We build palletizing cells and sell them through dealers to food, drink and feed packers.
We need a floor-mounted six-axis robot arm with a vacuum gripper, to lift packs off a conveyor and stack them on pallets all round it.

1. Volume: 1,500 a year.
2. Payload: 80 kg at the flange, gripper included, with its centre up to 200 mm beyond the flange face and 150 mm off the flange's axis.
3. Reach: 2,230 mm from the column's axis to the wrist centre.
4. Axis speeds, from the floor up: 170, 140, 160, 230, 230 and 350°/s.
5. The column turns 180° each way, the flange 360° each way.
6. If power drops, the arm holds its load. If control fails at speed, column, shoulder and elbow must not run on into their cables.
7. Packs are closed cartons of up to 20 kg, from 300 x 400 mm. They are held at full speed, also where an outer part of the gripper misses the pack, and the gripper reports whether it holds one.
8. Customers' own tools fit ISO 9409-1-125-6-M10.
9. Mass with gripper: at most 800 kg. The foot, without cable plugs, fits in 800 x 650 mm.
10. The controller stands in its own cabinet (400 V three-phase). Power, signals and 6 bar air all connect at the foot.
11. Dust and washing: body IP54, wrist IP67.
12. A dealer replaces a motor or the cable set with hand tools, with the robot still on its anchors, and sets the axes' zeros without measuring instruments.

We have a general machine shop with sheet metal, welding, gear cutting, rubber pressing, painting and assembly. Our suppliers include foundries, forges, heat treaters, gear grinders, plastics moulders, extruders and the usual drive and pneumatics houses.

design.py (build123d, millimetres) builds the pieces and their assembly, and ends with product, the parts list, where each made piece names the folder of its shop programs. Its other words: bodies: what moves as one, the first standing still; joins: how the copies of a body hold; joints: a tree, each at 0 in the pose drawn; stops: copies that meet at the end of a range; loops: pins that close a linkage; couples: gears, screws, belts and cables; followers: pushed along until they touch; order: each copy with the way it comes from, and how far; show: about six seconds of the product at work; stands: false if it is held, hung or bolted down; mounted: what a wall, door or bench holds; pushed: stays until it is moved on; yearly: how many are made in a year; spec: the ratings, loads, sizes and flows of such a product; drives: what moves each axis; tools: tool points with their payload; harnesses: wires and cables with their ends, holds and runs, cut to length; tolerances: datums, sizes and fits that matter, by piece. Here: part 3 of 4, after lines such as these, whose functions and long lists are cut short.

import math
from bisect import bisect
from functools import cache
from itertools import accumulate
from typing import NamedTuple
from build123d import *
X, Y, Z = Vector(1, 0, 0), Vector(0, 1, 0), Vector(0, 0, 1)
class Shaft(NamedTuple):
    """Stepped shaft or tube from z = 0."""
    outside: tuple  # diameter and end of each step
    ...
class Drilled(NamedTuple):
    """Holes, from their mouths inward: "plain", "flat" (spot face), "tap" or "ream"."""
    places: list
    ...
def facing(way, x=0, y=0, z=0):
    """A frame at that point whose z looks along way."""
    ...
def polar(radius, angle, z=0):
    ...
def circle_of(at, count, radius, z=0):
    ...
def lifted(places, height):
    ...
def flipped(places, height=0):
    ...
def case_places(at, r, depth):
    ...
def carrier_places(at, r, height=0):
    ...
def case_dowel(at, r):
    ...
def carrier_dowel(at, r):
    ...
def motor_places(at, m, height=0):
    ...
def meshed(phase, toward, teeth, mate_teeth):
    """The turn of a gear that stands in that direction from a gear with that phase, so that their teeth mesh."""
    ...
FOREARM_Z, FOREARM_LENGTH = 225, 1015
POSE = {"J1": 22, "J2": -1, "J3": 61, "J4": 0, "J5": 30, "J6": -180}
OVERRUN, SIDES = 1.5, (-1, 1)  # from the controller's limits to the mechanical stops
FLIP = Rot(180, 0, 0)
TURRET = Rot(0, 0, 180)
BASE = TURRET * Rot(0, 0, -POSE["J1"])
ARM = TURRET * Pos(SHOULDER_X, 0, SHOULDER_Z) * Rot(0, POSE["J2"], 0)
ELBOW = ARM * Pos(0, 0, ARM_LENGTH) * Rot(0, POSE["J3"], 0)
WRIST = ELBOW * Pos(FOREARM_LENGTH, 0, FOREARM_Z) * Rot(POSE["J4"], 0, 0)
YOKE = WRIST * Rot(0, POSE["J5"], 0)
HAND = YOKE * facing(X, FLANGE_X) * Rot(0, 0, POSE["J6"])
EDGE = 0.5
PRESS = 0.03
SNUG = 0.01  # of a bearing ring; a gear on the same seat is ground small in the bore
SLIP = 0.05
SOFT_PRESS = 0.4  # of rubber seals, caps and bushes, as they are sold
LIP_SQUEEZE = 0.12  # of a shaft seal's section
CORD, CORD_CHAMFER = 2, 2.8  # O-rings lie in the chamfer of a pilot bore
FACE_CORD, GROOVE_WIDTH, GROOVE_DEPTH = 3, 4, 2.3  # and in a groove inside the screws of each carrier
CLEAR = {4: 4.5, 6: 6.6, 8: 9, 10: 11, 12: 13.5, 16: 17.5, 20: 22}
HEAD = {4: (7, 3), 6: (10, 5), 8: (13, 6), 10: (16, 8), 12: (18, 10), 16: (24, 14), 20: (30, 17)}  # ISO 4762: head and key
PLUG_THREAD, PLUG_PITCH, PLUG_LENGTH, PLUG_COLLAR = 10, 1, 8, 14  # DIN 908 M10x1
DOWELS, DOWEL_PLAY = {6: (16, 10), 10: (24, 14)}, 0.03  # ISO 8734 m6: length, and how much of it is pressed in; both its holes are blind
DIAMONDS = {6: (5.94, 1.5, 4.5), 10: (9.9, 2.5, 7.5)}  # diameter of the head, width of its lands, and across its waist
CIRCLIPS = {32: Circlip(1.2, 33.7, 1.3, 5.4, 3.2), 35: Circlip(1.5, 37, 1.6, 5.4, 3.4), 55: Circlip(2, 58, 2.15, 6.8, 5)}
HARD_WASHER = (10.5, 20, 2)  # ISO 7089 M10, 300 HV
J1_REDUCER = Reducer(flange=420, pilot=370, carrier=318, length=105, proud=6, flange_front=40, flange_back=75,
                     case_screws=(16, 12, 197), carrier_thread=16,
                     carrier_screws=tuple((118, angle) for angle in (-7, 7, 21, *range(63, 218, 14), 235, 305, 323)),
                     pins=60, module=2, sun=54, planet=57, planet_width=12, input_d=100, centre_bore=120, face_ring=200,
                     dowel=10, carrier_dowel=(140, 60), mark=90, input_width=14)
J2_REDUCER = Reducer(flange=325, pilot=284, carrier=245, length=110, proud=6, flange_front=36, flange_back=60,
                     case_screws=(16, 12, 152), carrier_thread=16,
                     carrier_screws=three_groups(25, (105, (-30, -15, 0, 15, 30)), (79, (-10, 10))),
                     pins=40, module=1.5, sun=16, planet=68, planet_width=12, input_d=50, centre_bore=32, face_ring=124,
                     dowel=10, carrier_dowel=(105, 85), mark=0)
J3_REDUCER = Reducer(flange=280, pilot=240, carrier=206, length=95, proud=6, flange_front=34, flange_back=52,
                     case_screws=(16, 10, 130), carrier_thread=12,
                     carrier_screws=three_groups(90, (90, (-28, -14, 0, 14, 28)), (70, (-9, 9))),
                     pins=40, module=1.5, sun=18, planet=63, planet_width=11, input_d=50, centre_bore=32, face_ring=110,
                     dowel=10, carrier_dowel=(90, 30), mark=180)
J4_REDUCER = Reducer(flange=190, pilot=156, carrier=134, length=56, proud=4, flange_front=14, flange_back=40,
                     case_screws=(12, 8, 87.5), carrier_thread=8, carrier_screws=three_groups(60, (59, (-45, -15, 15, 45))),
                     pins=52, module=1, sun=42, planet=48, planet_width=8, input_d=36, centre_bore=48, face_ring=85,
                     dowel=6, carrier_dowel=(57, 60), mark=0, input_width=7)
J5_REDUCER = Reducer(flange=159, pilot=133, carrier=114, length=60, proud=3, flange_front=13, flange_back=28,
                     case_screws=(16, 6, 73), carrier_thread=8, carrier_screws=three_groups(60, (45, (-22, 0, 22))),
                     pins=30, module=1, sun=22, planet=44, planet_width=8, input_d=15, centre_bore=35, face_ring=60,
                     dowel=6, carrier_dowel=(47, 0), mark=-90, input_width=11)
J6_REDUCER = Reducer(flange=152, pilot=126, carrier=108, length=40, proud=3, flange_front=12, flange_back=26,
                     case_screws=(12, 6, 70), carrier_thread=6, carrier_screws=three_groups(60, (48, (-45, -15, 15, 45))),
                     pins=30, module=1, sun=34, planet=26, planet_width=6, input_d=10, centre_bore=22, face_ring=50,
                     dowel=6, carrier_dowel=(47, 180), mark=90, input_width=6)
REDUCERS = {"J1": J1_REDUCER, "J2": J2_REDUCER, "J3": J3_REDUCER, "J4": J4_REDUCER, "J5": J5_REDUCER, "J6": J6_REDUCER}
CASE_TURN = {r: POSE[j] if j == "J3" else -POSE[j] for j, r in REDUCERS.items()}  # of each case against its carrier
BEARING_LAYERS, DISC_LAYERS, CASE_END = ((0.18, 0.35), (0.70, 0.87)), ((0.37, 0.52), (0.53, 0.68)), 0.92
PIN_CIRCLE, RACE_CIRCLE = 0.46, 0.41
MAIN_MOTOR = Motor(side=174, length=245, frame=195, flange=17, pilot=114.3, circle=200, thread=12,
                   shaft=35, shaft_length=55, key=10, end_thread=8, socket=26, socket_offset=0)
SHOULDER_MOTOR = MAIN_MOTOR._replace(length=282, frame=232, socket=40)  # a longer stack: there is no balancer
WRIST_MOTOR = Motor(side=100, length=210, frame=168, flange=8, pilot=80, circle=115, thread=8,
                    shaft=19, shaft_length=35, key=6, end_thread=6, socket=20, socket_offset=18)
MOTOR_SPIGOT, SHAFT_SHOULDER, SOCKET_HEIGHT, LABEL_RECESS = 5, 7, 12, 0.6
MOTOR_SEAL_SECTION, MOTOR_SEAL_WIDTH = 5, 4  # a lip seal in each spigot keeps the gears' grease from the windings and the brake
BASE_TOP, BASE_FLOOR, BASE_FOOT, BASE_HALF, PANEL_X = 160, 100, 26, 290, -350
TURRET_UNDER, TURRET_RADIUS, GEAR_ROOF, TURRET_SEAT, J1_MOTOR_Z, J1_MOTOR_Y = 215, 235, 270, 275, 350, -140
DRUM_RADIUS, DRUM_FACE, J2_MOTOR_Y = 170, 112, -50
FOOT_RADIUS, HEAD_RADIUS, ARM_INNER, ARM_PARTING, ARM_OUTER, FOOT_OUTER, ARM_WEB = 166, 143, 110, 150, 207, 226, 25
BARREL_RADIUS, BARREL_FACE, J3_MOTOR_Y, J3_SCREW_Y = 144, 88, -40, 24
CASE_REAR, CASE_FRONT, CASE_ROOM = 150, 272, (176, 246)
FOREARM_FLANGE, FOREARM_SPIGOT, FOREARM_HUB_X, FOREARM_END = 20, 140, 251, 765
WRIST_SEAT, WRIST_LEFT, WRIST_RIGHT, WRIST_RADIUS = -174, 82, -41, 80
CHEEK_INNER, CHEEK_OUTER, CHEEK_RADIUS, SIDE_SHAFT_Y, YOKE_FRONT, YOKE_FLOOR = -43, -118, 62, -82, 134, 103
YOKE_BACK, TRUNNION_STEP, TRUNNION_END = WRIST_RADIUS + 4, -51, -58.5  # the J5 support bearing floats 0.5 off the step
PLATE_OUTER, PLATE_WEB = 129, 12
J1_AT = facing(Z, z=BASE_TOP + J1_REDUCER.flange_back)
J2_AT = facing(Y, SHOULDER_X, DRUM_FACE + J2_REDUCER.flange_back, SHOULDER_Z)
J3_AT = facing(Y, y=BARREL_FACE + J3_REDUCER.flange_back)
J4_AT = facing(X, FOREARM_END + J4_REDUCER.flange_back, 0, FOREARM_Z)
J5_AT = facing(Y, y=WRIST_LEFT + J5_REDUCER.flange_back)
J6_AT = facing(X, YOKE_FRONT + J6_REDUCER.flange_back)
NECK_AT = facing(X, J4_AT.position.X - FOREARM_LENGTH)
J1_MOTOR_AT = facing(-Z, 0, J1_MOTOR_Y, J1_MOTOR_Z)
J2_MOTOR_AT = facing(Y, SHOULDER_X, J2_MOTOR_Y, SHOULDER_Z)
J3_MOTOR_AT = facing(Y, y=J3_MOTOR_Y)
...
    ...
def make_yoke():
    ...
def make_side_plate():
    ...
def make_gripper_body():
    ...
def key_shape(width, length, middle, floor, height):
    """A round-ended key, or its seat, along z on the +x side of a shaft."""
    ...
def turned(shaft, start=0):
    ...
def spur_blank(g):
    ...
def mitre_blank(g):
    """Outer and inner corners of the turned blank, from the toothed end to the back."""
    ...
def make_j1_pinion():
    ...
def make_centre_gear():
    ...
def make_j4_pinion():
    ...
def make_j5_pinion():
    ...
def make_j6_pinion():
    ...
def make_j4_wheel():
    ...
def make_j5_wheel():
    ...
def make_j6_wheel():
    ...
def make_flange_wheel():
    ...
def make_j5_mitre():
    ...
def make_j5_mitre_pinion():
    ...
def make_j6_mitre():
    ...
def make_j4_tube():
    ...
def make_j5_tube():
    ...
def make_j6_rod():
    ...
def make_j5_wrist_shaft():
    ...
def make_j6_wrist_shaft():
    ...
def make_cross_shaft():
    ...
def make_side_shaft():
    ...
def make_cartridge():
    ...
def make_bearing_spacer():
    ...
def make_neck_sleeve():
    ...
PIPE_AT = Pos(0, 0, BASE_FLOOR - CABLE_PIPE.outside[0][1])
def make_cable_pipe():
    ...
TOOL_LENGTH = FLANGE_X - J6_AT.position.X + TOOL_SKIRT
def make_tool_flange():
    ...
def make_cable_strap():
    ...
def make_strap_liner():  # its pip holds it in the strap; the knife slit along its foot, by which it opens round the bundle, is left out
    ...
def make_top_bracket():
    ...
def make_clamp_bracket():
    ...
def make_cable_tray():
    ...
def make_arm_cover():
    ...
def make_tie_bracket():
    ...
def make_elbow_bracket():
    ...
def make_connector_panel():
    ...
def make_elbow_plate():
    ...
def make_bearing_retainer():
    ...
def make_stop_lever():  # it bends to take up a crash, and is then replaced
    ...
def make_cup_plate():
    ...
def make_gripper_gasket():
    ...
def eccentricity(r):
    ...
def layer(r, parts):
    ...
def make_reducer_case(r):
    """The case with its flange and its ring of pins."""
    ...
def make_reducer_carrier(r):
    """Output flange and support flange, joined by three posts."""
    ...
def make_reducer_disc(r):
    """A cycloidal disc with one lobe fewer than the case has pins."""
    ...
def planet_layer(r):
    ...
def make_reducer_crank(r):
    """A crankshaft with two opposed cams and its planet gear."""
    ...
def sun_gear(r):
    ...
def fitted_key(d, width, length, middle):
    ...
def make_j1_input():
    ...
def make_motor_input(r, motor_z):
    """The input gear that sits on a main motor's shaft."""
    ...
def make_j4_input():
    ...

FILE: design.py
def make_j5_input():
    """Its stub carries the mitre outside, and the cross shaft's pilot bearing inside."""
    r, (_, bore, width) = J5_REDUCER, BEARINGS["6900"]
    shoulder, stub, floor = planet_layer(r)[0] - 1, J5_MITRE.bore + PRESS, CROSS_START - J5_AT.position.Y
    with BuildPart() as part:
        add(turned(Shaft(((stub, shoulder), (stub + 8, shoulder + 0.6)), ((bore - SNUG, floor), (bore - 3, floor + 1.5), (0, shoulder + 0.6))),
                   floor - width))
        add(ring(0, r.input_d, shoulder, -2))
        add(sun_gear(r))
        add(key_shape(*KEYS["5x10"], floor, (stub - J5_MITRE.key) / 2, 12), mode=Mode.SUBTRACT)
    return part.part


def make_j6_input():
    """With a keyed stub for the flange wheel."""
    r, g = J6_REDUCER, FLANGE_WHEEL
    shoulder, stub = planet_layer(r)[0] - 1, g.bore + PRESS
    with BuildPart() as part:
        add(sun_gear(r))
        add(ring(0, r.input_d, shoulder, -2))
        add(ring(0, stub + 5, shoulder, shoulder + 0.6))
        add(ring(0, stub, shoulder - g.length, shoulder))
        add(Rot(0, 0, FLANGE_WHEEL_TURN) * fitted_key(stub, g.key, g.length - 0.5, shoulder - g.length / 2))
    return part.part


def main_bearing(r):
    return 2 * RACE_CIRCLE * r.pilot, 2 * PIN_CIRCLE * r.pilot, (BEARING_LAYERS[0][1] - BEARING_LAYERS[0][0]) * r.length


def input_bearing(r):
    return r.input_d, r.centre_bore, r.input_width


def output_seal(r):
    return r.carrier - SLIP, 2 * PIN_CIRCLE * r.pilot, BEARING_LAYERS[0][0] * r.length - r.proud - 0.5


@cache
def make_bearing_ring(size, outer):
    """The inner ring of a ball bearing, or the outer ring with the balls."""
    bore, outside, width = size
    middle, ball = (bore + outside) / 4, min(0.14 * (outside - bore), 0.3 * width)
    with BuildPart() as part:
        if outer:
            add(turned(Shaft(((outside, width),), ((2 * middle + 1.3 * ball, width),))))
        else:
            add(turned(Shaft(((2 * middle - 1.3 * ball, width),), ((bore, width),))))
        with Locations((0, 0, width / 2)):
            Torus(middle, ball + (0 if outer else SLIP), mode=Mode.ADD if outer else Mode.SUBTRACT)
    return part.part


@cache
def make_lip_seal(size):
    shaft, bore, width = size[0] / 2, (size[1] + SOFT_PRESS) / 2, size[2]
    skin, lip = (bore - shaft) / 4, shaft - LIP_SQUEEZE * (bore - shaft)
    return spun((bore, 0), (bore, width), (bore - skin, width), (bore - skin, width / 3), (shaft + 2 * skin, width / 3),
                (shaft + skin, 0.9 * width), (lip, 0.9 * width), (lip, 0.7 * width), (shaft + skin, 0))


# ---------------------------------------------------------------- bought: motors


def octagon(side, corner):
    """A square with its corners cut at that distance from the middle."""
    h, c = side / 2, corner * math.sqrt(2) - side / 2
    return outline([(*tuple(Vector(h, y).rotate(Axis.Z, 90 * k))[:2], side / 40) for k in range(4) for y in (-c, c)])


def motor_bearing(m):
    return m.shaft + 5, 2 * m.shaft + 10, m.flange


def motor_seal(m):
    track = motor_bearing(m)[0]
    return track, track + 2 * MOTOR_SEAL_SECTION, MOTOR_SEAL_WIDTH


def motor_layers(m):
    """Where the stator, the rear bearing and the brake begin and end."""
    return (-0.62 * m.frame, -m.flange - 6), (-0.64 * m.frame - m.flange,
                                              -0.64 * m.frame), (-0.97 * m.frame, -0.64 * m.frame - m.flange - 2)


def sockets(m):
    """Mouths of the power and the encoder socket."""
    return facing(X, m.side / 2 + SOCKET_HEIGHT, -m.socket_offset, m.socket - m.frame), facing(X, 0.23 * m.side + SOCKET_HEIGHT + 4, 0,
                                                                                               14 - m.length)


@cache
def make_motor_frame(m):
    stator, rear, brake = motor_layers(m)
    corner = m.circle / 2 - HEAD[m.thread][0] / 2 - 1
    with BuildPart() as part:
        add(prism(octagon(m.side, m.circle / 2 + 1.25 * m.thread), -m.flange, 0))
        add(prism(octagon(m.side - 2, corner), -m.frame, -m.flange))
        add(spun((0, 0), (m.pilot / 2 - SLIP / 2, 0), (m.pilot / 2 - SLIP / 2, MOTOR_SPIGOT - EDGE), (m.pilot / 2 - EDGE, MOTOR_SPIGOT),
                 (0, MOTOR_SPIGOT)))
        add(sockets(m)[0] * ring(0, m.socket, -SOCKET_HEIGHT, 0))
        add(sockets(m)[0] * prism(oblong(m.socket + 8, m.socket + 8, 3), -SOCKET_HEIGHT - 14, 3 - SOCKET_HEIGHT))
        add([ring(0, 0.86 * m.side, rear[1], -m.flange), ring(0, 0.8 * m.side, -m.frame, brake[1]),
             ring(0, motor_bearing(m)[1], rear[0], 0), ring(0, motor_seal(m)[1], 0, MOTOR_SPIGOT),
             ring(0, m.shaft + 6, -m.frame, MOTOR_SPIGOT), ring(0, 1.7 * m.shaft + 8, brake[1], 0.5)], mode=Mode.SUBTRACT)
        machine([Drilled(motor_places(Location(), m, m.flange), CLEAR[m.thread], m.flange, "flat")])
    return part.part


@cache
def make_motor_stator(m):
    low, high = motor_layers(m)[0]
    bore, back, turns = 0.27 * m.side, 0.43 * m.side, 0.1 * m.side
    return spun((bore, low + turns), (bore + 2, low + turns), (bore + 2, low, 4), (back - 3, low, 4), (back - 3, low + turns),
                (back, low + turns),
                (back, high - turns), (back - 3, high - turns), (back - 3, high, 4), (bore + 2, high, 4), (bore + 2, high - turns),
                (bore, high - turns))


@cache
def make_motor_rotor(m):
    """Shaft with its key, magnets, brake disc and code disc."""
    stator, rear, brake = motor_layers(m)
    with BuildPart() as part:
        add(turned(Shaft(((10, -m.frame), (m.shaft, rear[0]), (m.shaft + 5, SHAFT_SHOULDER), (m.shaft, m.shaft_length))), -m.frame - 12))
        add(ring(0, 0.54 * m.side - 2, stator[0] + 0.1 * m.side, stator[1] - 0.1 * m.side))
        add(ring(0, 0.6 * m.side, brake[1] - 11, brake[1] - 7))
        add(ring(0, 0.3 * m.side, -m.frame - 12, -m.frame - 10))
        add(fitted_key(m.shaft, m.key, m.shaft_length - SHAFT_SHOULDER - 6, (m.shaft_length + SHAFT_SHOULDER) / 2))
        add(ring(0, m.end_thread, m.shaft_length - 22, m.shaft_length), mode=Mode.SUBTRACT)
    return part.part


@cache
def make_motor_brake(m):
    low, high = motor_layers(m)[2]
    with BuildPart() as part:
        add(ring(m.shaft + 4, 0.8 * m.side, low, high))
        add(ring(0, 0.6 * m.side + 4, high - 11.2, high - 6.8), mode=Mode.SUBTRACT)
    return part.part


@cache
def make_encoder_board(m):
    top = -m.frame - 16
    with BuildPart() as part:
        add(ring(0, 0.46 * m.side - 8, top - 1.6, top))
        add(prism(oblong(10, 8, 0.5, 0.11 * m.side), top, top + 3))
        add(prism(oblong(14, 14, 0.5, -6), top - 3.6, top - 1.6))
    return part.part


def cap_step(m):
    return -m.frame - 0.4 * (m.length - m.frame)


def cap_screws(m):
    return flipped(circle_of(Location(), 4, 0.435 * m.side, cap_step(m)))


@cache
def make_cap_screw(m):  # its head, in the recess of the cap
    with BuildPart() as part:
        add(spun((0, -3), (m.side / 42, -3), (m.side / 42, 1, 0.4), (0, 1)))
        add(hexagon(m.side / 42, -1.5, 1), mode=Mode.SUBTRACT)
    return part.part


@cache
def make_encoder_cap(m):
    corner, step = m.circle / 2 - HEAD[m.thread][0] / 2 - 1, cap_step(m)
    with BuildPart() as part:
        add(prism(octagon(m.side - 2, corner), -m.frame, step, 8, m.side / 70))
        add(spun((0, -m.length), (0.23 * m.side - 1, -m.length, 6), (0.23 * m.side + 1, step), (0, step)))
        add(sockets(m)[1] * ring(0, 16, -SOCKET_HEIGHT - 8, 0))
        add([ring(0, 0.8 * m.side, step + 4, -m.frame), ring(0, 0.46 * m.side - 8, 4 - m.length, -m.frame)], mode=Mode.SUBTRACT)
        add(prism(oblong(0.12 * m.side, 0.28 * m.side, 2), -m.length - 1, LABEL_RECESS - m.length), mode=Mode.SUBTRACT)
        machine([Drilled(cap_screws(m), m.side / 20, 3, "flat")])
    return part.part


# ---------------------------------------------------------------- bought: standard parts and small units


def hexagon(across, low, high):
    with BuildSketch() as sketch:
        RegularPolygon(across / 2, 6, major_radius=False)
    return prism(sketch.sketch, low, high)


@cache
def make_screw(thread, length):
    r, (head, key) = thread / 2, HEAD[thread]
    with BuildPart() as part:
        add(spun((0, -length), (r - 0.6, -length), (r, 0.6 - length), (r, 0), (head / 2, 0), (head / 2, 0.9 * thread),
                 (0.45 * head, thread), (0, thread)))
        add(hexagon(key, 0.45 * thread, thread), mode=Mode.SUBTRACT)
    return part.part


def make_set_screw(thread, length):
    """A set screw, or a flush plug."""
    r = thread / 2
    with BuildPart() as part:
        add(spun((0, -length), (r - 0.6, -length), (r, 0.6 - length), (r, 0), (0, 0)))
        add(hexagon(r, -length / 2, 0), mode=Mode.SUBTRACT)
    return part.part


def make_end_washer(m):
    return ring(CLEAR[m.end_thread], m.shaft + 9, 0, END_WASHERS[m])


def make_washer(size):
    bore, d, thickness = size
    return ring(bore, d, 0, thickness)


def make_shim(bore):
    return ring(bore + 0.1, SHIMS[bore], 0, SHIM)


def make_circlip(bore):
    c = CIRCLIPS[bore]
    outer, gap = c.groove / 2, 0.2 * bore
    with BuildSketch() as sketch:
        Circle(outer)
        with Locations((0, -0.2 * c.back)):
            Circle(outer - 0.8 * c.back, mode=Mode.SUBTRACT)
        eyes = [(side * (gap + c.lug - 1) / 2, -math.sqrt((outer - c.lug / 2) ** 2 - ((gap + c.lug - 1) / 2) ** 2)) for side in SIDES]
        with Locations(*eyes):
            Circle(c.lug / 2 - 0.1)
            Circle(1.25, mode=Mode.SUBTRACT)
        Rectangle(gap, 2 * outer, align=(Align.CENTER, Align.MAX), mode=Mode.SUBTRACT)
    return prism(sketch.sketch, 0, c.thickness)


def make_nut():  # M6
    with BuildPart() as part:
        add(hexagon(10, 0, 5.2))
        Hole(3)
    return part.part


def make_pivot_screw():
    head, height, key = PIVOT_HEAD
    with BuildPart() as part:
        add(turned(Shaft(((PIVOT_THREAD, 0), (PIVOT_D - PRESS, PIVOT_LENGTH), (head, PIVOT_LENGTH + height))), -PIVOT_TIP))
        add(hexagon(key, PIVOT_LENGTH + height / 2, PIVOT_LENGTH + height), mode=Mode.SUBTRACT)
    return part.part


def make_lock_washer():  # without its teeth
    return ring(6.4, 11, 0, LOCK_WASHER)


def make_dowel(d, length):
    return turned(Shaft(((d, length),)))


def make_diamond_pin(d):
    (length, pressed), (head, land, waist) = DOWELS[d], DIAMONDS[d]
    rise = math.sqrt(head ** 2 - land ** 2) / 2
    relief = outline(((land / 2, d), (land / 2, rise), (waist / 2, 0), (land / 2, -rise), (land / 2, -d), (d, -d), (d, d)))
    with BuildPart() as part:
        add(turned(Shaft(((d + SNUG, pressed), (head, length)))))
        add([Rot(0, 0, turn) * prism(relief, pressed, length) for turn in (0, 180)], mode=Mode.SUBTRACT)
    return part.part


@cache
def make_grease_plug():
    with BuildPart() as part:
        add([ring(0, PLUG_THREAD, -PLUG_LENGTH, 0), ring(0, PLUG_COLLAR, 0, 3)])
        add(hexagon(5, -2, 3), mode=Mode.SUBTRACT)
    return part.part


@cache
def make_key(width, length):
    return key_shape(width, length, 0, 0, width)


@cache
def make_cap(d, depth):
    """A core plug or a sealing cap."""
    return spun((0, 0), (d / 2, 0, 1), (d / 2, depth), (d / 2 - 1.5, depth), (d / 2 - 1.5, 1.5), (0, 1.5))


@cache
def make_o_ring(pilot, cord=CORD):
    with BuildPart() as part:
        Torus((pilot + cord) / 2, cord / 2)
    return part.part


def make_buffer():
    return spun((0, -BUFFER_STUD), (BUFFER_THREAD / 2, -BUFFER_STUD), (BUFFER_THREAD / 2, 0), (BUFFER_D / 2, 0), (BUFFER_D / 2, BUFFER_HEIGHT, 2),
                (0, BUFFER_HEIGHT))


def make_neck_pad():
    return prism(oblong(*NECK_PAD), 0, NECK_PAD_THICKNESS)


def make_trunk_clamp():  # its two halves are drawn as one
    length, width, height = CLAMP_SIZE
    r, half = CLAMP_BORE / 2, width / 2
    with BuildPart() as part:
        add(prism(oblong(length, width, 8), 0, height))
        add(facing(Y, z=height / 2) * spun((0, -half), (r + 3, -half), (r, 3 - half, 4), (r, half - 3, 4), (r + 3, half), (0, half)),
            mode=Mode.SUBTRACT)
        machine([Drilled(clamp_holes(Location(), height), d, depth, "flat") for d, depth in ((CLAMP_HOLE, height), (12, height - CLAMP_GRIP))])
    return part.part


def make_pipe_bush():
    """Keeps the harness off the mouth of the cable pipe; its lip stays within the seal's lead-in."""
    bore, seat, lip = PIPE_BUSH / 2, (CABLE_PIPE.inside[0][0] + SOFT_PRESS) / 2, (CABLE_PIPE.cone - EDGE) / 2
    return spun((bore, -12), (seat - EDGE, -12), (seat, -11), (seat, 0), (lip, 0), (lip, 3, 0.8), (bore, 3, 2.5))


def make_heavy_socket(housing):
    pitch = housing.holes[1]
    with BuildPart() as part:
        add(prism(oblong(43, pitch + 10, 4), 0, 4))
        add(prism(oblong(43, pitch - 10, 4), 4, 28))
        add(prism(oblong(*(size - 1 for size in housing.cutout), 5), -14, 0))
        add(prism(oblong(35, pitch - 18, 3), 16, 28), mode=Mode.SUBTRACT)
        with Locations(*corners_of(Location(), *housing.holes)):
            Hole(CLEAR[4] / 2)
    return part.part


def make_earth_bar():
    length, width, height = EARTH_BAR_SIZE
    ways = [(k - (EARTH_WAYS - 1) / 2) * EARTH_PITCH for k in range(EARTH_WAYS)]
    with BuildPart() as part:
        add(prism(oblong(length, width, 1), 0, EARTH_BAR_FOOT))
        add(prism(oblong(EARTH_WAYS * EARTH_PITCH + 3, width, 1), 0, height))
        add([facing(Y, x, width / 2, height / 2 + 1) * ring(0, 6.5, 0, 3) for x in ways])
        machine([Drilled([Pos(x, 0, height) for x in ways], 5.2, height - 2, "flat")])
        with Locations(*EARTH_BAR_FEET):
            Hole(CLEAR[4] / 2)
    return part.part


def make_battery_box():
    with BuildPart() as part:
        add(prism(oblong(74, 96, 5), 0, 4))
        add(prism(oblong(72, 72, 12), 4, 64))
        add(prism(oblong(75, 75, 13), 64, 78, 2, 3))
        add(ring(0, BATTERY_HOLE - 1, -14, 0))
        with Locations(*corners_of(Location(), *BATTERY_HOLES)):
            Hole(CLEAR[4] / 2)
    return part.part


@cache
def make_fitting(thread, length, bore):
    """A round socket or a hose fitting, with its hexagon on z = 0."""
    with BuildPart() as part:
        add([ring(0, thread, -length, 0), hexagon(thread + 5, 0, 7), ring(0, thread + 3, 7, 24)])
        Hole(bore / 2)
    return part.part


def make_hose_elbow():
    height = HOSE_SPOUT.position.Z
    with BuildPart() as part:
        add([ring(0, HOSE_THREAD, -12, 0), hexagon(27, 0, 7), prism(oblong(25, 25, 5), 7, height + 13, 0, 2),
             HOSE_SPOUT * ring(0, HOSE_D + 3, -18, 0)])
        add([ring(0, 14, -12, height + 7), HOSE_SPOUT * ring(0, 8, -18, 0)], mode=Mode.SUBTRACT)
    return part.part


@cache
def make_panel_nut(thread):
    with BuildPart() as part:
        add(hexagon(thread + 5, 0, 5))
        Hole(thread / 2)
    return part.part

def make_valve_unit():
    length, width, height = VALVE_SIZE
    with BuildPart() as part:
        add(prism(oblong(length, width, 6), 0, VALVE_WEB))
        add(prism(oblong(150, width - 4, 4), VALVE_WEB, 52))
        add([prism(oblong(26, width - 10, 3, 29 * k), 52, height, 0, 2) for k in range(-2, 3)])
        add(VALVE_OUTLET * ring(8, 26, -45, 0))
        add([at * ring(0, 20, -12, 0) for at in VALVE_INLETS])
        with Locations(*((x, 0) for x in VALVE_FEET)):
            Hole(CLEAR[8] / 2, depth=VALVE_WEB)
    return part.part


def make_suction_cup():  # in all but the sensing cup, a flow valve in the stem shuts when the cup is open to the air
    r, h = CUP_D / 2, CUP_HEIGHT
    with BuildPart() as part:
        add(spun((3, -CUP_PLATE), (CUP_THREAD / 2, -CUP_PLATE), (CUP_THREAD / 2, 6), (16, 6), (18, 12), (r - 3, 21), (r - 16, 31),
                 (r, h - 1), (r, h),
                 (r - 3, h), (r - 20, 31), (r - 8, 21), (15, 14), (3, 14)))
        add(hexagon(22, 0, 6))
        Hole(3)
    return part.part


# ---------------------------------------------------------------- places in the product

CASES = {"J1": BASE * J1_AT, "J2": TURRET * J2_AT, "J3": ELBOW * J3_AT, "J4": ELBOW * J4_AT, "J5": WRIST * J5_AT, "J6": YOKE * J6_AT}
CARRIERS = {j: CASES[j] * Rot(0, 0, -CASE_TURN[r]) for j, r in REDUCERS.items()}
MOTORS = {"J1": MAIN_MOTOR, "J2": SHOULDER_MOTOR, "J3": MAIN_MOTOR, "J4": WRIST_MOTOR, "J5": WRIST_MOTOR, "J6": WRIST_MOTOR}
MOUNTS = {"J1": TURRET * J1_MOTOR_AT, "J2": TURRET * J2_MOTOR_AT, "J3": ELBOW * J3_MOTOR_AT,
          **{j: ELBOW * at for j, at in WRIST_MOTOR_AT.items()}}
FRAMES = {j: at * Rot(0, 0, SOCKET_TURN[j]) for j, at in MOUNTS.items()}
MAIN_AXES, WRIST_AXES, SMALL_AXES = ("J1", "J3"), ("J4", "J5", "J6"), ("J5", "J6")
PINIONS = {"J1": J1_PINION, "J4": J4_PINION, "J5": J5_PINION, "J6": J6_PINION}
WHEELS = {"J1": CENTRE_GEAR, "J4": J4_WHEEL, "J5": J5_WHEEL, "J6": J6_WHEEL}
SHAFT_TURN = {"J4": 0, "J5": POSE["J5"] + 180 / J5_MITRE.teeth, "J6": 0}
ROTORS = {"J1": MOUNTS["J1"] * Rot(0, 0, meshed(0, 90, CENTRE_GEAR.teeth, J1_PINION.teeth)),
          **{j: MOUNTS[j] * Rot(0, 0, -CASE_TURN[REDUCERS[j]]) for j in ("J2", "J3")},
          **{j: MOUNTS[j] * Rot(0, 0, meshed(SHAFT_TURN[j], WRIST_MOTOR_SPOTS[j][1], WHEELS[j].teeth, PINIONS[j].teeth))
             for j in WRIST_AXES}}
PINION_ENDS = {j: ROTORS[j] * Pos(0, 0, SHAFT_SHOULDER + spur_blank(gear).inside[0][1]) for j, gear in PINIONS.items()}
CROSS = WRIST * facing(-Y) * Rot(0, 0, 180 / J6_MITRE.teeth)
SIDE = YOKE * facing(X, y=SIDE_SHAFT_Y) * Rot(0, 0, POSE["J5"])
PANEL_FRONT = BASE * PANEL_AT * Pos(0, 0, PANEL.thickness)


def up(height):
    return Pos(0, 0, height)


def line(j, x):
    """A place on one of the three nested shafts, that far from the elbow."""
    return ELBOW * on_forearm(x) * Rot(0, 0, SHAFT_TURN[j])


def cranks(j):
    r = REDUCERS[j]
    return [CARRIERS[j] * Pos(polar(r.crank_radius, 120 * k).position) * Rot(0, 0, r.pins * CASE_TURN[r]) for k in range(3)]


def discs(j):
    r = REDUCERS[j]
    return [CARRIERS[j] * Rot(0, 0, 180 * k) * Pos(polar(eccentricity(r), r.pins * CASE_TURN[r], layer(r, parts)[0]).position)
            for k, parts in enumerate(DISC_LAYERS)]


def races(j):
    return [CASES[j] * up(layer(REDUCERS[j], parts)[0]) for parts in BEARING_LAYERS]


def input_races(j):
    return [CASES[j] * up(z) for z in (-2 - REDUCERS[j].input_width, -REDUCERS[j].length)]


def lips(j):
    return [CASES[j] * up(-REDUCERS[j].proud) * FLIP]


def motor_races(axes):
    return [FRAMES[j] * up(z) for j in axes for z in (-MOTORS[j].flange, motor_layers(MOTORS[j])[1][0])]


def motor_lips(axes):
    return [FRAMES[j] * up(MOTOR_SPIGOT - MOTOR_SEAL_WIDTH) for j in axes]


def motor_cap_screws(axes):
    return [FRAMES[j] * at for j in axes for at in cap_screws(MOTORS[j])]


def key_places(at, shaft):
    return [at * Pos(floor, 0, middle) for _, _, middle, floor in shaft.keyways]


def spline_tooth(at, splines):
    return at * Pos(splines.module * splines.teeth / 2, 0, splines.plug - splines.socket / 2)


def carrier_ring(j):
    return CASES[j] * up(GROOVE_DEPTH / 2)


def case_ring(j):
    return CASES[j] * up(-REDUCERS[j].flange_back - CORD / 2)


J4_TUBE_AT, J5_TUBE_AT, J6_ROD_AT = line("J4", J4_TUBE_X), line("J5", J5_TUBE_X), line("J6", J6_ROD_X)
J5_STUB_AT, J6_STUB_AT = line("J5", J5_STUB_X), line("J6", J6_STUB_X)
CROSS_SHAFT_AT, SIDE_SHAFT_AT = CROSS * up(-CROSS_START), SIDE * up(MITRE_NOSE)
# Each wheel's hub clamps the inner ring of its shaft's rear bearing against the shoulder
J4_WHEEL_AT, J5_WHEEL_AT, J6_WHEEL_AT = (at * up(shaft.outside[0][1] - BEARINGS[size][2]) * FLIP for at, shaft, size in (
    (J4_TUBE_AT, J4_TUBE, "6909"), (J5_TUBE_AT, J5_TUBE, "6006"), (J6_ROD_AT, J6_ROD, "6202")))
J5_MITRE_AT, J5_MITRE_PINION_AT = YOKE * facing(Y), line("J5", FOREARM_LENGTH) * FLIP
J6_MITRES = [line("J6", FOREARM_LENGTH) * FLIP, CROSS, CROSS * up(-SIDE_SHAFT_Y) * FLIP, SIDE]
# The mitres that sit on a shaft's end, by the body of that shaft: their number, and the face that the washer lies on
MITRE_ENDS = {body: (number, J6_MITRES[number - 1] * up(mitre_blank(J6_MITRE)[0][0][1]) * FLIP)
              for body, number in (("J6 shaft", 1), ("cross shaft", 3), ("side shaft", 4))}
BEARING_PLACES = {
    "6909": [J4_WHEEL_AT * FLIP], "6006": [J5_WHEEL_AT * FLIP], "6202": [J6_WHEEL_AT * FLIP],
    "6706": [J5_TUBE_AT * up(J5_TUBE.outside[1][1])], "6703": [J6_ROD_AT * up(J6_ROD.outside[1][1])],
    "3008": [J5_MITRE_PINION_AT * up(J5_MITRE_SEAT)], "6810": [WRIST * facing(Y, y=TRUNNION_END)],
    "6900": [CROSS_SHAFT_AT], "6201": [WRIST * facing(Y, y=CROSS_END)],
    "6001": [J6_MITRES[0] * up(J6_MITRE_SEAT), SIDE * up(J6_MITRE_SEAT + CARTRIDGE_LENGTH + END_FLOAT) * FLIP, SIDE * up(J6_MITRE_SEAT)],
}
SMALL_KEYS = [*key_places(J6_STUB_AT, J6_STUB), *key_places(CROSS_SHAFT_AT, CROSS_SHAFT), *key_places(SIDE_SHAFT_AT, SIDE_SHAFT)]
LARGE_KEYS = [*key_places(J4_TUBE_AT, J4_TUBE), *key_places(J5_TUBE_AT, J5_TUBE), *key_places(J6_ROD_AT, J6_ROD),
              *key_places(J5_STUB_AT, J5_STUB), J5_MITRE_AT * Pos((J5_MITRE.bore + PRESS - J5_MITRE.key) / 2, 0, CROSS_START)]
CLAMPS = {"base": BASE * BASE_CLAMP_AT, "turret": TURRET * TOP_CLAMP_AT}
CUPS = [HAND * Pos(*spot, GRIPPER_DEPTH + GASKET + CUP_PLATE) for spot in CUP_SPOTS]
BUFFERS = [ARM * at for at in LUG_BUFFERS] + [ELBOW * at for at in HORN_BUFFERS]
PLUGS = [(body, link * at) for body, link, plugs in (("turret", TURRET, TURRET_PLUGS), ("arm", ARM, ARM_PLUGS),
                                                     ("elbow", ELBOW, ELBOW_PLUGS),
                                                     ("yoke", YOKE, YOKE_PLUGS + PLATE_PLUGS)) for at, _ in plugs]
DRAINS = [(body, link * at) for body, link, plugs in (("base", BASE, BASE_DRAINS), ("elbow", ELBOW, ELBOW_DRAINS + FOREARM_DRAINS),
                                                      ("wrist", WRIST, WRIST_DRAINS), ("yoke", YOKE, YOKE_DRAINS)) for at, _ in plugs]
STRAPS = [*(TURRET * at for at in TURRET_STRAPS), *(ARM * at for at in ARM_STRAPS), ELBOW * ELBOW_STRAP]

# The body that each reducer's case and carrier is bolted to, and the body that carries its motor
HOLDERS = {"J1": ("base", "turret", "turret"), "J2": ("turret", "arm", "turret"), "J3": ("elbow", "arm", "elbow"),
           "J4": ("elbow", "wrist", "elbow"), "J5": ("wrist", "yoke", "elbow"), "J6": ("yoke", "hand", "elbow")}
# Each piloted joint of the structure is clocked by a diamond pin, and the side plate drives through two round dowels:
# the pin, the body and the copy that it is pressed into, and its places
PINNED = {
    **{f"{j} case": (f"Diamond pin {r.dowel}", HOLDERS[j][0], housing, case_dowel(CASES[j], r)) for (j, r), housing in
       zip(REDUCERS.items(), ("Base-1", "Turret-1", "Elbow housing-1", "Forearm-1", "Wrist body-1", "Yoke-1"))},
    **{f"{j} carrier": (f"Diamond pin {r.dowel}", HOLDERS[j][1], f"{j} reducer carrier-1", carrier_dowel(CARRIERS[j], r))
       for j, r in REDUCERS.items()},
    "forearm": ("Diamond pin 10", "elbow", "Elbow housing-1", [ELBOW * at for at in FOREARM_DOWEL]),
    "side plate": ("Dowel 10", "yoke", "Yoke-1", [YOKE * at for at in PLATE_DOWELS]),
}


def on_sheet(at, sheet):
    return sheet_holes(at, sheet, sheet.thickness)


# Each set of screws: thread, length, body, and the seats of its heads. All are class 12.9, set with thread locker
FIXINGS = {
    **{f"{j} case": (REDUCERS[j].case_screws[1], length, HOLDERS[j][0], case_places(CASES[j], REDUCERS[j], REDUCERS[j].flange_front))
       for j, length in (("J1", 55), ("J2", 45), ("J4", 45), ("J5", 25), ("J6", 25))},
    "J3 case": (10, 80, "elbow", [ELBOW * at for at in J3_CASE_SCREWS]),
    **{f"{j} carrier": (REDUCERS[j].carrier_thread, length, HOLDERS[j][1], carrier_places(CARRIERS[j], REDUCERS[j], web))
       for j, length, web in (("J1", 60, TURRET_SEAT - J1_AT.position.Z), ("J2", 45, ARM_WEB), ("J3", 45, ARM_WEB),
                              ("J4", 50, WRIST_SEAT - NECK_AT.position.X), ("J5", 25, PLATE_WEB), ("J6", 16, TOOL_WEB))},
    **{f"{j} motor": (m.thread, round(m.flange + 1.5 * m.thread), HOLDERS[j][2], motor_places(MOUNTS[j], m, m.flange))
       for j, m in MOTORS.items()},
    **{f"{j} pinion": (MOTORS[j].end_thread, length, f"{j} rotor", [PINION_ENDS[j] * up(END_WASHERS[MOTORS[j]])])
       for j, length in (("J1", 60), ("J4", 65), ("J5", 35), ("J6", 25))},
    **{f"{j} pinion": (8, length, f"{j} rotor", [CARRIERS[j] * up(planet_layer(REDUCERS[j])[1])])
       for j, length in (("J2", 70), ("J3", 45))},
    **{f"{body} mitre": (4, 12, body, [at * up(MITRE_WASHER[2])]) for body, (_, at) in MITRE_ENDS.items()},
    "retainer": (4, 12, "elbow", [ELBOW * RETAINER_AT * at * up(RETAINER[2]) for at in RETAINER_SCREWS]),
    "pipe": (6, 16, "base", [BASE * at * up(PIPE_FLANGE) for at in PIPE_SCREWS]),
    "forearm": (10, 35, "elbow", [ELBOW * at * up(FOREARM_FLANGE + HARD_WASHER[2]) for at in FOREARM_SCREWS]),
    "side plate": (8, 30, "yoke", [YOKE * at * up(PLATE_WEB + 2) for at in PLATE_SCREWS]),
    **{f"{body} clamp": (6, 50, body, clamp_holes(at, CLAMP_GRIP)) for body, at in CLAMPS.items()},
    "clamp bracket": (6, 16, "base", on_sheet(BASE * CLAMP_BRACKET_AT, CLAMP_BRACKET)),
    "earth bar": (4, 12, "base", [BASE * PANEL_AT * at * up(EARTH_BAR_FOOT) for at in EARTH_BAR_SCREWS]),
    "panel": (6, 12, "base", on_sheet(BASE * PANEL_AT, PANEL)),
    "sockets": (4, 8, "base", [BASE * PANEL_AT * at * up(4) for at in PANEL_SCREWS]),
    "top bracket": (6, 12, "turret", on_sheet(TURRET * TOP_BRACKET_AT, TOP_BRACKET)),
    "turret straps": (6, 12, "turret", [place for at in STRAPS[:2] for place in on_sheet(at, STRAP)]),
    "turret tie": (6, 12, "turret", on_sheet(TURRET * TURRET_TIE_AT, TIE_BRACKET)),
    "arm cover": (6, 12, "arm", on_sheet(ARM * COVER_AT, ARM_COVER) + [place for at in STRAPS[2:4] for place in on_sheet(at, STRAP)]),
    "elbow bracket": (6, 12, "elbow", on_sheet(ELBOW * ELBOW_BRACKET_AT, ELBOW_BRACKET)),
    "elbow strap": (6, 12, "elbow", on_sheet(STRAPS[4], STRAP)),
    "elbow plate": (6, 12, "elbow", on_sheet(ELBOW * ELBOW_PLATE_AT, ELBOW_PLATE)),
    "valve": (8, 20, "elbow", [ELBOW * at * up(VALVE_WEB) for at in VALVE_SCREWS]),
    "gripper": (10, 30, "hand", [HAND * at * up(GRIPPER_WEB + HARD_WASHER[2] + SEALING_WASHER[2]) for at in TOOL_SCREWS]),
    "cup plate": (6, 25, "hand", [HAND * at * up(GASKET + CUP_PLATE) for at in CUP_PLATE_SCREWS]),
}


def screws(thread, length):
    return [at * make_screw(thread, length) for *size, _, places in FIXINGS.values() if size == [thread, length] for at in places]


def pin_places(kind, d):
    return [at * up(-DOWELS[d][1]) for pin, *_, places in PINNED.values() if pin == f"{kind} {d}" for at in places]


def rings(size, outer):
    return each(BEARING_PLACES[size], make_bearing_ring(BEARINGS[size], outer))


def each(places, piece):
    return [at * piece for at in places]


if __name__ == "__main__":
    assembly = Compound(children=[
        BASE * make_base(),  # Base-1
        TURRET * make_turret(),  # Turret-1
        ARM * make_lower_arm(),  # Lower arm-1
        ELBOW * make_elbow_housing(),  # Elbow housing-1
        ELBOW * make_forearm(),  # Forearm-1
        WRIST * make_wrist_body(),  # Wrist body-1
        YOKE * make_yoke(),  # Yoke-1
        YOKE * make_side_plate(),  # Side plate-1
        HAND * up(-TOOL_LENGTH) * make_tool_flange(),  # Tool flange-1
        BASE * PIPE_AT * make_cable_pipe(),  # Cable pipe-1
        CASES["J1"] * make_reducer_case(J1_REDUCER),  # J1 reducer case-1
        CARRIERS["J1"] * make_reducer_carrier(J1_REDUCER),  # J1 reducer carrier-1
        *each(discs("J1"), make_reducer_disc(J1_REDUCER)),  # J1 cycloidal disc
        *each(lips("J1"), make_lip_seal(output_seal(J1_REDUCER))),  # J1 output seal
        *each(races("J1"), make_bearing_ring(main_bearing(J1_REDUCER), True)),  # J1 main bearing outer
        *each(races("J1"), make_bearing_ring(main_bearing(J1_REDUCER), False)),  # J1 main bearing inner
        *each(input_races("J1"), make_bearing_ring(input_bearing(J1_REDUCER), True)),  # J1 input bearing outer
        *each(input_races("J1"), make_bearing_ring(input_bearing(J1_REDUCER), False)),  # J1 input bearing inner
        CASES["J2"] * make_reducer_case(J2_REDUCER),  # J2 reducer case-1
        CARRIERS["J2"] * make_reducer_carrier(J2_REDUCER),  # J2 reducer carrier-1
        *each(discs("J2"), make_reducer_disc(J2_REDUCER)),  # J2 cycloidal disc
        *each(lips("J2"), make_lip_seal(output_seal(J2_REDUCER))),  # J2 output seal
        *each(races("J2"), make_bearing_ring(main_bearing(J2_REDUCER), True)),  # J2 main bearing outer
        *each(races("J2"), make_bearing_ring(main_bearing(J2_REDUCER), False)),  # J2 main bearing inner
        CASES["J3"] * make_reducer_case(J3_REDUCER),  # J3 reducer case-1
        CARRIERS["J3"] * make_reducer_carrier(J3_REDUCER),  # J3 reducer carrier-1
        *each(discs("J3"), make_reducer_disc(J3_REDUCER)),  # J3 cycloidal disc
        *each(lips("J3"), make_lip_seal(output_seal(J3_REDUCER))),  # J3 output seal
        *each(races("J3"), make_bearing_ring(main_bearing(J3_REDUCER), True)),  # J3 main bearing outer
        *each(races("J3"), make_bearing_ring(main_bearing(J3_REDUCER), False)),  # J3 main bearing inner
        CASES["J4"] * make_reducer_case(J4_REDUCER),  # J4 reducer case-1
        CARRIERS["J4"] * make_reducer_carrier(J4_REDUCER),  # J4 reducer carrier-1
        *each(discs("J4"), make_reducer_disc(J4_REDUCER)),  # J4 cycloidal disc
        *each(lips("J4"), make_lip_seal(output_seal(J4_REDUCER))),  # J4 output seal
        *each(races("J4"), make_bearing_ring(main_bearing(J4_REDUCER), True)),  # J4 main bearing outer
        *each(races("J4"), make_bearing_ring(main_bearing(J4_REDUCER), False)),  # J4 main bearing inner
        *each(input_races("J4"), make_bearing_ring(input_bearing(J4_REDUCER), True)),  # J4 input bearing outer
        *each(input_races("J4"), make_bearing_ring(input_bearing(J4_REDUCER), False)),  # J4 input bearing inner
        CASES["J5"] * make_reducer_case(J5_REDUCER),  # J5 reducer case-1
        CARRIERS["J5"] * make_reducer_carrier(J5_REDUCER),  # J5 reducer carrier-1
        *each(discs("J5"), make_reducer_disc(J5_REDUCER)),  # J5 cycloidal disc
        *each(lips("J5"), make_lip_seal(output_seal(J5_REDUCER))),  # J5 output seal
        *each(races("J5"), make_bearing_ring(main_bearing(J5_REDUCER), True)),  # J5 main bearing outer
        *each(races("J5"), make_bearing_ring(main_bearing(J5_REDUCER), False)),  # J5 main bearing inner
        *each(input_races("J5"), make_bearing_ring(input_bearing(J5_REDUCER), True)),  # J5 input bearing outer
        *each(input_races("J5"), make_bearing_ring(input_bearing(J5_REDUCER), False)),  # J5 input bearing inner
        CASES["J6"] * make_reducer_case(J6_REDUCER),  # J6 reducer case-1
        CARRIERS["J6"] * make_reducer_carrier(J6_REDUCER),  # J6 reducer carrier-1
        *each(discs("J6"), make_reducer_disc(J6_REDUCER)),  # J6 cycloidal disc
        *each(lips("J6"), make_lip_seal(output_seal(J6_REDUCER))),  # J6 output seal
        *each(races("J6"), make_bearing_ring(main_bearing(J6_REDUCER), True)),  # J6 main bearing outer
        *each(races("J6"), make_bearing_ring(main_bearing(J6_REDUCER), False)),  # J6 main bearing inner
        *each(input_races("J6"), make_bearing_ring(input_bearing(J6_REDUCER), True)),  # J6 input bearing outer
        *each(input_races("J6"), make_bearing_ring(input_bearing(J6_REDUCER), False)),  # J6 input bearing inner
        *each(cranks("J1"), make_reducer_crank(J1_REDUCER)),  # J1 crank
        *each(cranks("J2"), make_reducer_crank(J2_REDUCER)),  # J2 crank
        *each(cranks("J3"), make_reducer_crank(J3_REDUCER)),  # J3 crank
        *each(cranks("J4"), make_reducer_crank(J4_REDUCER)),  # J4 crank
        *each(cranks("J5"), make_reducer_crank(J5_REDUCER)),  # J5 crank
        *each(cranks("J6"), make_reducer_crank(J6_REDUCER)),  # J6 crank
        CARRIERS["J1"] * make_j1_input(),  # J1 input gear-1
        CARRIERS["J2"] * make_motor_input(J2_REDUCER, J2_MOTOR_Y - J2_AT.position.Y),  # J2 input gear-1
        CARRIERS["J3"] * make_motor_input(J3_REDUCER, J3_MOTOR_Y - J3_AT.position.Y),  # J3 input gear-1
        CARRIERS["J4"] * make_j4_input(),  # J4 input gear-1
        CARRIERS["J5"] * make_j5_input(),  # J5 input gear-1
        CARRIERS["J6"] * make_j6_input(),  # J6 input gear-1
        *[FRAMES[j] * make_motor_frame(MAIN_MOTOR) for j in MAIN_AXES],  # Main motor frame
        *[FRAMES[j] * make_motor_stator(MAIN_MOTOR) for j in MAIN_AXES],  # Main motor stator
        *[FRAMES[j] * make_motor_brake(MAIN_MOTOR) for j in MAIN_AXES],  # Main motor brake
        *[FRAMES[j] * make_encoder_board(MAIN_MOTOR) for j in MAIN_AXES],  # Main motor encoder board

        *[FRAMES[j] * make_encoder_cap(MAIN_MOTOR) for j in MAIN_AXES],  # Main motor cap
        *each(motor_cap_screws(MAIN_AXES), make_cap_screw(MAIN_MOTOR)),  # Main motor cap screw
        *[ROTORS[j] * make_motor_rotor(MAIN_MOTOR) for j in MAIN_AXES],  # Main motor rotor
        *each(motor_races(MAIN_AXES), make_bearing_ring(motor_bearing(MAIN_MOTOR), True)),  # Main motor bearing outer
        *each(motor_races(MAIN_AXES), make_bearing_ring(motor_bearing(MAIN_MOTOR), False)),  # Main motor bearing inner
        *each(motor_lips(MAIN_AXES), make_lip_seal(motor_seal(MAIN_MOTOR))),  # Main motor shaft seal
        FRAMES["J2"] * make_motor_frame(SHOULDER_MOTOR),  # Shoulder motor frame-1
        FRAMES["J2"] * make_motor_stator(SHOULDER_MOTOR),  # Shoulder motor stator-1
        FRAMES["J2"] * make_motor_brake(SHOULDER_MOTOR),  # Shoulder motor brake-1
        FRAMES["J2"] * make_encoder_board(SHOULDER_MOTOR),  # Shoulder motor encoder board-1
        FRAMES["J2"] * make_encoder_cap(SHOULDER_MOTOR),  # Shoulder motor cap-1
        *each(motor_cap_screws(["J2"]), make_cap_screw(SHOULDER_MOTOR)),  # Shoulder motor cap screw
        ROTORS["J2"] * make_motor_rotor(SHOULDER_MOTOR),  # Shoulder motor rotor-1
        *each(motor_races(["J2"]), make_bearing_ring(motor_bearing(SHOULDER_MOTOR), True)),  # Shoulder motor bearing outer
        *each(motor_races(["J2"]), make_bearing_ring(motor_bearing(SHOULDER_MOTOR), False)),  # Shoulder motor bearing inner
        *each(motor_lips(["J2"]), make_lip_seal(motor_seal(SHOULDER_MOTOR))),  # Shoulder motor shaft seal
        *[FRAMES[j] * make_motor_frame(WRIST_MOTOR) for j in WRIST_AXES],  # Wrist motor frame
        *[FRAMES[j] * make_motor_stator(WRIST_MOTOR) for j in WRIST_AXES],  # Wrist motor stator
        *[FRAMES[j] * make_motor_brake(WRIST_MOTOR) for j in WRIST_AXES],  # Wrist motor brake
        *[FRAMES[j] * make_encoder_board(WRIST_MOTOR) for j in WRIST_AXES],  # Wrist motor encoder board
        *[FRAMES[j] * make_encoder_cap(WRIST_MOTOR) for j in WRIST_AXES],  # Wrist motor cap
        *each(motor_cap_screws(WRIST_AXES), make_cap_screw(WRIST_MOTOR)),  # Wrist motor cap screw
        *[ROTORS[j] * make_motor_rotor(WRIST_MOTOR) for j in WRIST_AXES],  # Wrist motor rotor
        *each(motor_races(WRIST_AXES), make_bearing_ring(motor_bearing(WRIST_MOTOR), True)),  # Wrist motor bearing outer
        *each(motor_races(WRIST_AXES), make_bearing_ring(motor_bearing(WRIST_MOTOR), False)),  # Wrist motor bearing inner
        *each(motor_lips(WRIST_AXES), make_lip_seal(motor_seal(WRIST_MOTOR))),  # Wrist motor shaft seal
        CARRIERS["J1"] * up(CENTRE_GEAR_Z) * make_centre_gear(),  # Centre gear-1
        ROTORS["J1"] * up(SHAFT_SHOULDER) * make_j1_pinion(),  # J1 pinion-1
        ROTORS["J4"] * up(SHAFT_SHOULDER) * make_j4_pinion(),  # J4 pinion-1
        ROTORS["J5"] * up(SHAFT_SHOULDER) * make_j5_pinion(),  # J5 pinion-1
        ROTORS["J6"] * up(SHAFT_SHOULDER) * make_j6_pinion(),  # J6 pinion-1
        PINION_ENDS["J1"] * make_end_washer(MAIN_MOTOR),  # Large end washer-1
        *each([PINION_ENDS[j] for j in WRIST_AXES], make_end_washer(WRIST_MOTOR)),  # Small end washer
        J4_WHEEL_AT * make_j4_wheel(),  # J4 wheel-1
        J5_WHEEL_AT * make_j5_wheel(),  # J5 wheel-1
        J6_WHEEL_AT * make_j6_wheel(),  # J6 wheel-1
        J4_TUBE_AT * make_j4_tube(),  # J4 tube-1
        J5_TUBE_AT * make_j5_tube(),  # J5 tube-1
        J6_ROD_AT * make_j6_rod(),  # J6 rod-1
        J5_STUB_AT * make_j5_wrist_shaft(),  # J5 wrist shaft-1
        J6_STUB_AT * make_j6_wrist_shaft(),  # J6 wrist shaft-1
        J5_MITRE_PINION_AT * make_j5_mitre_pinion(),  # J5 mitre pinion-1
        J5_MITRE_AT * make_j5_mitre(),  # J5 mitre-1
        *each(J6_MITRES, make_j6_mitre()),  # J6 mitre
        CROSS_SHAFT_AT * make_cross_shaft(),  # Cross shaft-1
        SIDE_SHAFT_AT * make_side_shaft(),  # Side shaft-1
        SIDE * up(J6_MITRE_SEAT) * make_cartridge(),  # Cartridge-1
        SIDE * up(J6_MITRE_SEAT + BEARINGS["6001"][2]) * make_bearing_spacer(),  # Bearing spacer-1
        CARRIERS["J6"] * up(planet_layer(J6_REDUCER)[0] - 1) * Rot(0, 0, FLANGE_WHEEL_TURN) * FLIP * make_flange_wheel(),  # Flange wheel-1
        WRIST * NECK_AT * make_neck_sleeve(),  # Neck sleeve-1
        ELBOW * RETAINER_AT * make_bearing_retainer(),  # Bearing retainer-1
        *each(lifted(J6_MITRES, J6_MITRE.back), make_shim(12)),  # Shim 12
        J5_MITRE_AT * up(J5_MITRE.back) * make_shim(30),  # Shim 30-1
        J5_MITRE_PINION_AT * up(J5_MITRE_PINION.back) * make_shim(40),  # Shim 40-1
        *each([at for _, at in MITRE_ENDS.values()], make_washer(MITRE_WASHER)),  # Mitre washer
        BEARING_PLACES["6201"][0] * up(BEARINGS["6201"][2]) * make_circlip(32),  # Circlip 32-1
        J6_WHEEL_AT * make_circlip(35),  # Circlip 35-1
        J5_WHEEL_AT * make_circlip(55),  # Circlip 55-1
        *each(SMALL_KEYS, make_key(*KEYS["4x10"])),  # Key 4x10
        *each(LARGE_KEYS, make_key(*KEYS["5x10"])),  # Key 5x10
        *rings("6001", True),  # Bearing 6001 outer
        *rings("6001", False),  # Bearing 6001 inner
        *rings("6006", True),  # Bearing 6006 outer
        *rings("6006", False),  # Bearing 6006 inner
        *rings("6201", True),  # Bearing 6201 outer
        *rings("6201", False),  # Bearing 6201 inner
        *rings("6202", True),  # Bearing 6202 outer
        *rings("6202", False),  # Bearing 6202 inner
        *rings("6703", True),  # Bearing 6703 outer
        *rings("6703", False),  # Bearing 6703 inner
        *rings("6706", True),  # Bearing 6706 outer
        *rings("6706", False),  # Bearing 6706 inner
        *rings("6810", True),  # Bearing 6810 outer
        *rings("6810", False),  # Bearing 6810 inner
        *rings("6900", True),  # Bearing 6900 outer
        *rings("6900", False),  # Bearing 6900 inner
        *rings("6909", True),  # Bearing 6909 outer
        *rings("6909", False),  # Bearing 6909 inner
        *rings("3008", True),  # Bearing 3008 outer
        *rings("3008", False),  # Bearing 3008 inner
        YOKE * facing(-Y, y=CHEEK_INNER) * make_lip_seal(CHEEK_SEAL),  # Cheek seal-1
        TURRET * facing(-Z, z=GEAR_ROOF + PIPE_SEAL[2] + 0.5) * make_lip_seal(PIPE_SEAL),  # Pipe seal-1
        ELBOW * on_forearm(TUBE_SEAL_X) * make_lip_seal(TUBE_SEAL),  # Tube seal-1
        *each([BASE * PIPE_AT * FLIP, BASE * PIPE_AT * up(CABLE_PIPE.outside[-1][1])], make_pipe_bush()),  # Pipe bush
        *each([at for _, at in DRAINS], make_set_screw(PLUG_THREAD, PLUG_LENGTH)),  # Drain plug
        YOKE * facing(X, CAP_X, SIDE_SHAFT_Y) * make_cap(CARTRIDGE_BORE + SOFT_PRESS, CAP_WIDTH),  # Sealing cap-1
        YOKE * CARTRIDGE_SCREW * make_set_screw(8, 10),  # Set screw-1
        *each([ARM * at for at in CORE_PLUGS], make_cap(CORE_PLUG_D + 3 * PRESS, CORE_PLUG_DEPTH)),  # Core plug
        *each([at for _, at in PLUGS], make_grease_plug()),  # Grease plug
        *each(BUFFERS, make_buffer()),  # Buffer
        *each([WRIST * at for at in NECK_PADS], make_neck_pad()),  # Neck pad
        BASE * LEVER_AT * Rot(0, 0, LEVER_SWING) * make_stop_lever(),  # Stop lever-1
        BASE * PIVOT_AT * make_pivot_screw(),  # Pivot screw-1
        *each([BASE * LEVER_AT * up(z) for z in (-LEVER_PLAY, LEVER_THICKNESS + LEVER_PLAY - SHIM)], make_shim(PIVOT_D)),  # Shim 20
        *each(pin_places("Diamond pin", 6), make_diamond_pin(6)),  # Diamond pin 6
        *each(pin_places("Diamond pin", 10), make_diamond_pin(10)),  # Diamond pin 10
        *each(pin_places("Dowel", 10), make_dowel(10 + SNUG, DOWELS[10][0])),  # Dowel 10
        *each([ELBOW * at * up(FOREARM_FLANGE) for at in FOREARM_SCREWS], make_washer(HARD_WASHER)),  # Hard washer
        case_ring("J1") * make_o_ring(J1_REDUCER.pilot),  # J1 O-ring-1
        case_ring("J2") * make_o_ring(J2_REDUCER.pilot),  # J2 O-ring-1
        case_ring("J3") * make_o_ring(J3_REDUCER.pilot),  # J3 O-ring-1
        case_ring("J4") * make_o_ring(J4_REDUCER.pilot),  # J4 O-ring-1
        case_ring("J5") * make_o_ring(J5_REDUCER.pilot),  # J5 O-ring-1
        case_ring("J6") * make_o_ring(J6_REDUCER.pilot),  # J6 O-ring-1
        carrier_ring("J1") * make_o_ring(J1_REDUCER.face_ring, FACE_CORD),  # J1 face O-ring-1
        carrier_ring("J2") * make_o_ring(J2_REDUCER.face_ring, FACE_CORD),  # J2 face O-ring-1
        carrier_ring("J3") * make_o_ring(J3_REDUCER.face_ring, FACE_CORD),  # J3 face O-ring-1
        carrier_ring("J4") * make_o_ring(J4_REDUCER.face_ring, FACE_CORD),  # J4 face O-ring-1
        carrier_ring("J5") * make_o_ring(J5_REDUCER.face_ring, FACE_CORD),  # J5 face O-ring-1
        carrier_ring("J6") * make_o_ring(J6_REDUCER.face_ring, FACE_CORD),  # J6 face O-ring-1
        *each([MOUNTS[j] * up(CORD / 2) for j in ("J1", "J2", "J3")], make_o_ring(MAIN_MOTOR.pilot)),  # Main motor O-ring
        *each([MOUNTS[j] * up(CORD / 2) for j in WRIST_AXES], make_o_ring(WRIST_MOTOR.pilot)),  # Wrist motor O-ring
        ELBOW * on_forearm(CASE_FRONT - CORD / 2) * make_o_ring(FOREARM_SPIGOT),  # Forearm O-ring-1
        BASE * up(BASE_FLOOR - CORD / 2) * make_o_ring(PIPE_D + 4),  # Pipe O-ring-1
        TURRET * TOP_BRACKET_AT * make_top_bracket(),  # Top bracket-1
        TURRET * TRAY_AT * make_cable_tray(),  # Cable tray-1
        ARM * COVER_AT * make_arm_cover(),  # Arm cover-1
        ELBOW * ELBOW_BRACKET_AT * make_elbow_bracket(),  # Elbow bracket-1
        ELBOW * ELBOW_PLATE_AT * make_elbow_plate(),  # Elbow plate-1
        TURRET * TURRET_TIE_AT * make_tie_bracket(),  # Tie bracket-1
        *each(CLAMPS.values(), make_trunk_clamp()),  # Trunk clamp
        BASE * CLAMP_BRACKET_AT * make_clamp_bracket(),  # Clamp bracket-1
        *each(flipped(clamp_holes(CLAMPS["turret"], -TOP_BRACKET.thickness)), make_nut()),  # Clamp nut
        *each(flipped(clamp_holes(CLAMPS["base"], -CLAMP_BRACKET.thickness)), make_nut()),  # Clamp nut
        *each(flipped(sheet_holes(STRAPS[4], STRAP, -ELBOW_BRACKET.thickness)), make_nut()),  # Clamp nut
        *each(STRAPS, make_cable_strap()),  # Cable strap
        *each(STRAPS, make_strap_liner()),  # Strap liner
        BASE * EARTH_AT * make_lock_washer(),  # Earth lock washer-1
        BASE * EARTH_AT * up(LOCK_WASHER + EARTH_LUG) * make_screw(6, 12),  # Earth screw-1
        BASE * PANEL_AT * make_connector_panel(),  # Connector panel-1
        PANEL_FRONT * Pos(*HEAVY_SPOTS[0]) * make_heavy_socket(POWER_HOUSING),  # Power socket-1
        PANEL_FRONT * Pos(*HEAVY_SPOTS[1]) * make_heavy_socket(SIGNAL_HOUSING),  # Signal socket-1
        BASE * PANEL_AT * EARTH_BAR_AT * make_earth_bar(),  # Earth bar-1
        PANEL_FRONT * Pos(*BATTERY_SPOT) * make_battery_box(),  # Battery box-1
        PANEL_FRONT * Pos(*USER_SPOT) * make_fitting(USER_THREAD, 14, 4),  # User socket-1
        BASE * PANEL_AT * Pos(*USER_SPOT) * FLIP * make_panel_nut(USER_THREAD),  # Socket nut-1
        *each([PANEL_FRONT * Pos(*spot) for spot in AIR_SPOTS], make_fitting(AIR_THREAD, 14, 7)),  # Air fitting
        *each([BASE * PANEL_AT * Pos(*spot) * FLIP for spot in AIR_SPOTS], make_panel_nut(AIR_THREAD)),  # Fitting nut
        ELBOW * VALVE_AT * make_valve_unit(),  # Valve unit-1
        HAND * TOOL_DOWEL_AT * up(-10) * make_dowel(TOOL_DOWEL, 16),  # Dowel-1
        HAND * make_gripper_body(),  # Gripper body-1
        *each([HAND * at * up(GRIPPER_WEB) for at in TOOL_SCREWS], make_washer(HARD_WASHER)),  # Hard washer
        *each([HAND * at * up(GRIPPER_WEB + HARD_WASHER[2]) for at in TOOL_SCREWS], make_washer(SEALING_WASHER)),  # Sealing washer
        HAND * up(GRIPPER_DEPTH) * make_gripper_gasket(),  # Gripper gasket-1
        HAND * up(GRIPPER_DEPTH + GASKET) * make_cup_plate(),  # Cup plate-1
        CUPS[0] * make_suction_cup(),  # Sensing cup-1
        *each(CUPS[1:], make_suction_cup()),  # Suction cup
        HAND * HOSE_PORT * make_hose_elbow(),  # Hose fitting-1
        *screws(4, 8),  # Screw M4x8
        *screws(4, 12),  # Screw M4x12
        *screws(6, 12),  # Screw M6x12
        *screws(6, 16),  # Screw M6x16
        *screws(6, 25),  # Screw M6x25
        *screws(6, 35),  # Screw M6x35
        *screws(6, 50),  # Screw M6x50
        *screws(6, 65),  # Screw M6x65
        *screws(8, 20),  # Screw M8x20
        *screws(8, 25),  # Screw M8x25
        *screws(8, 30),  # Screw M8x30
        *screws(8, 45),  # Screw M8x45
        *screws(8, 50),  # Screw M8x50
        *screws(8, 60),  # Screw M8x60
        *screws(8, 70),  # Screw M8x70
        *screws(10, 30),  # Screw M10x30
        *screws(10, 35),  # Screw M10x35
        *screws(10, 80),  # Screw M10x80
        *screws(12, 35),  # Screw M12x35
        *screws(12, 45),  # Screw M12x45
        *screws(12, 55),  # Screw M12x55
        *screws(16, 45),  # Screw M16x45
        *screws(16, 60),  # Screw M16x60
    ])
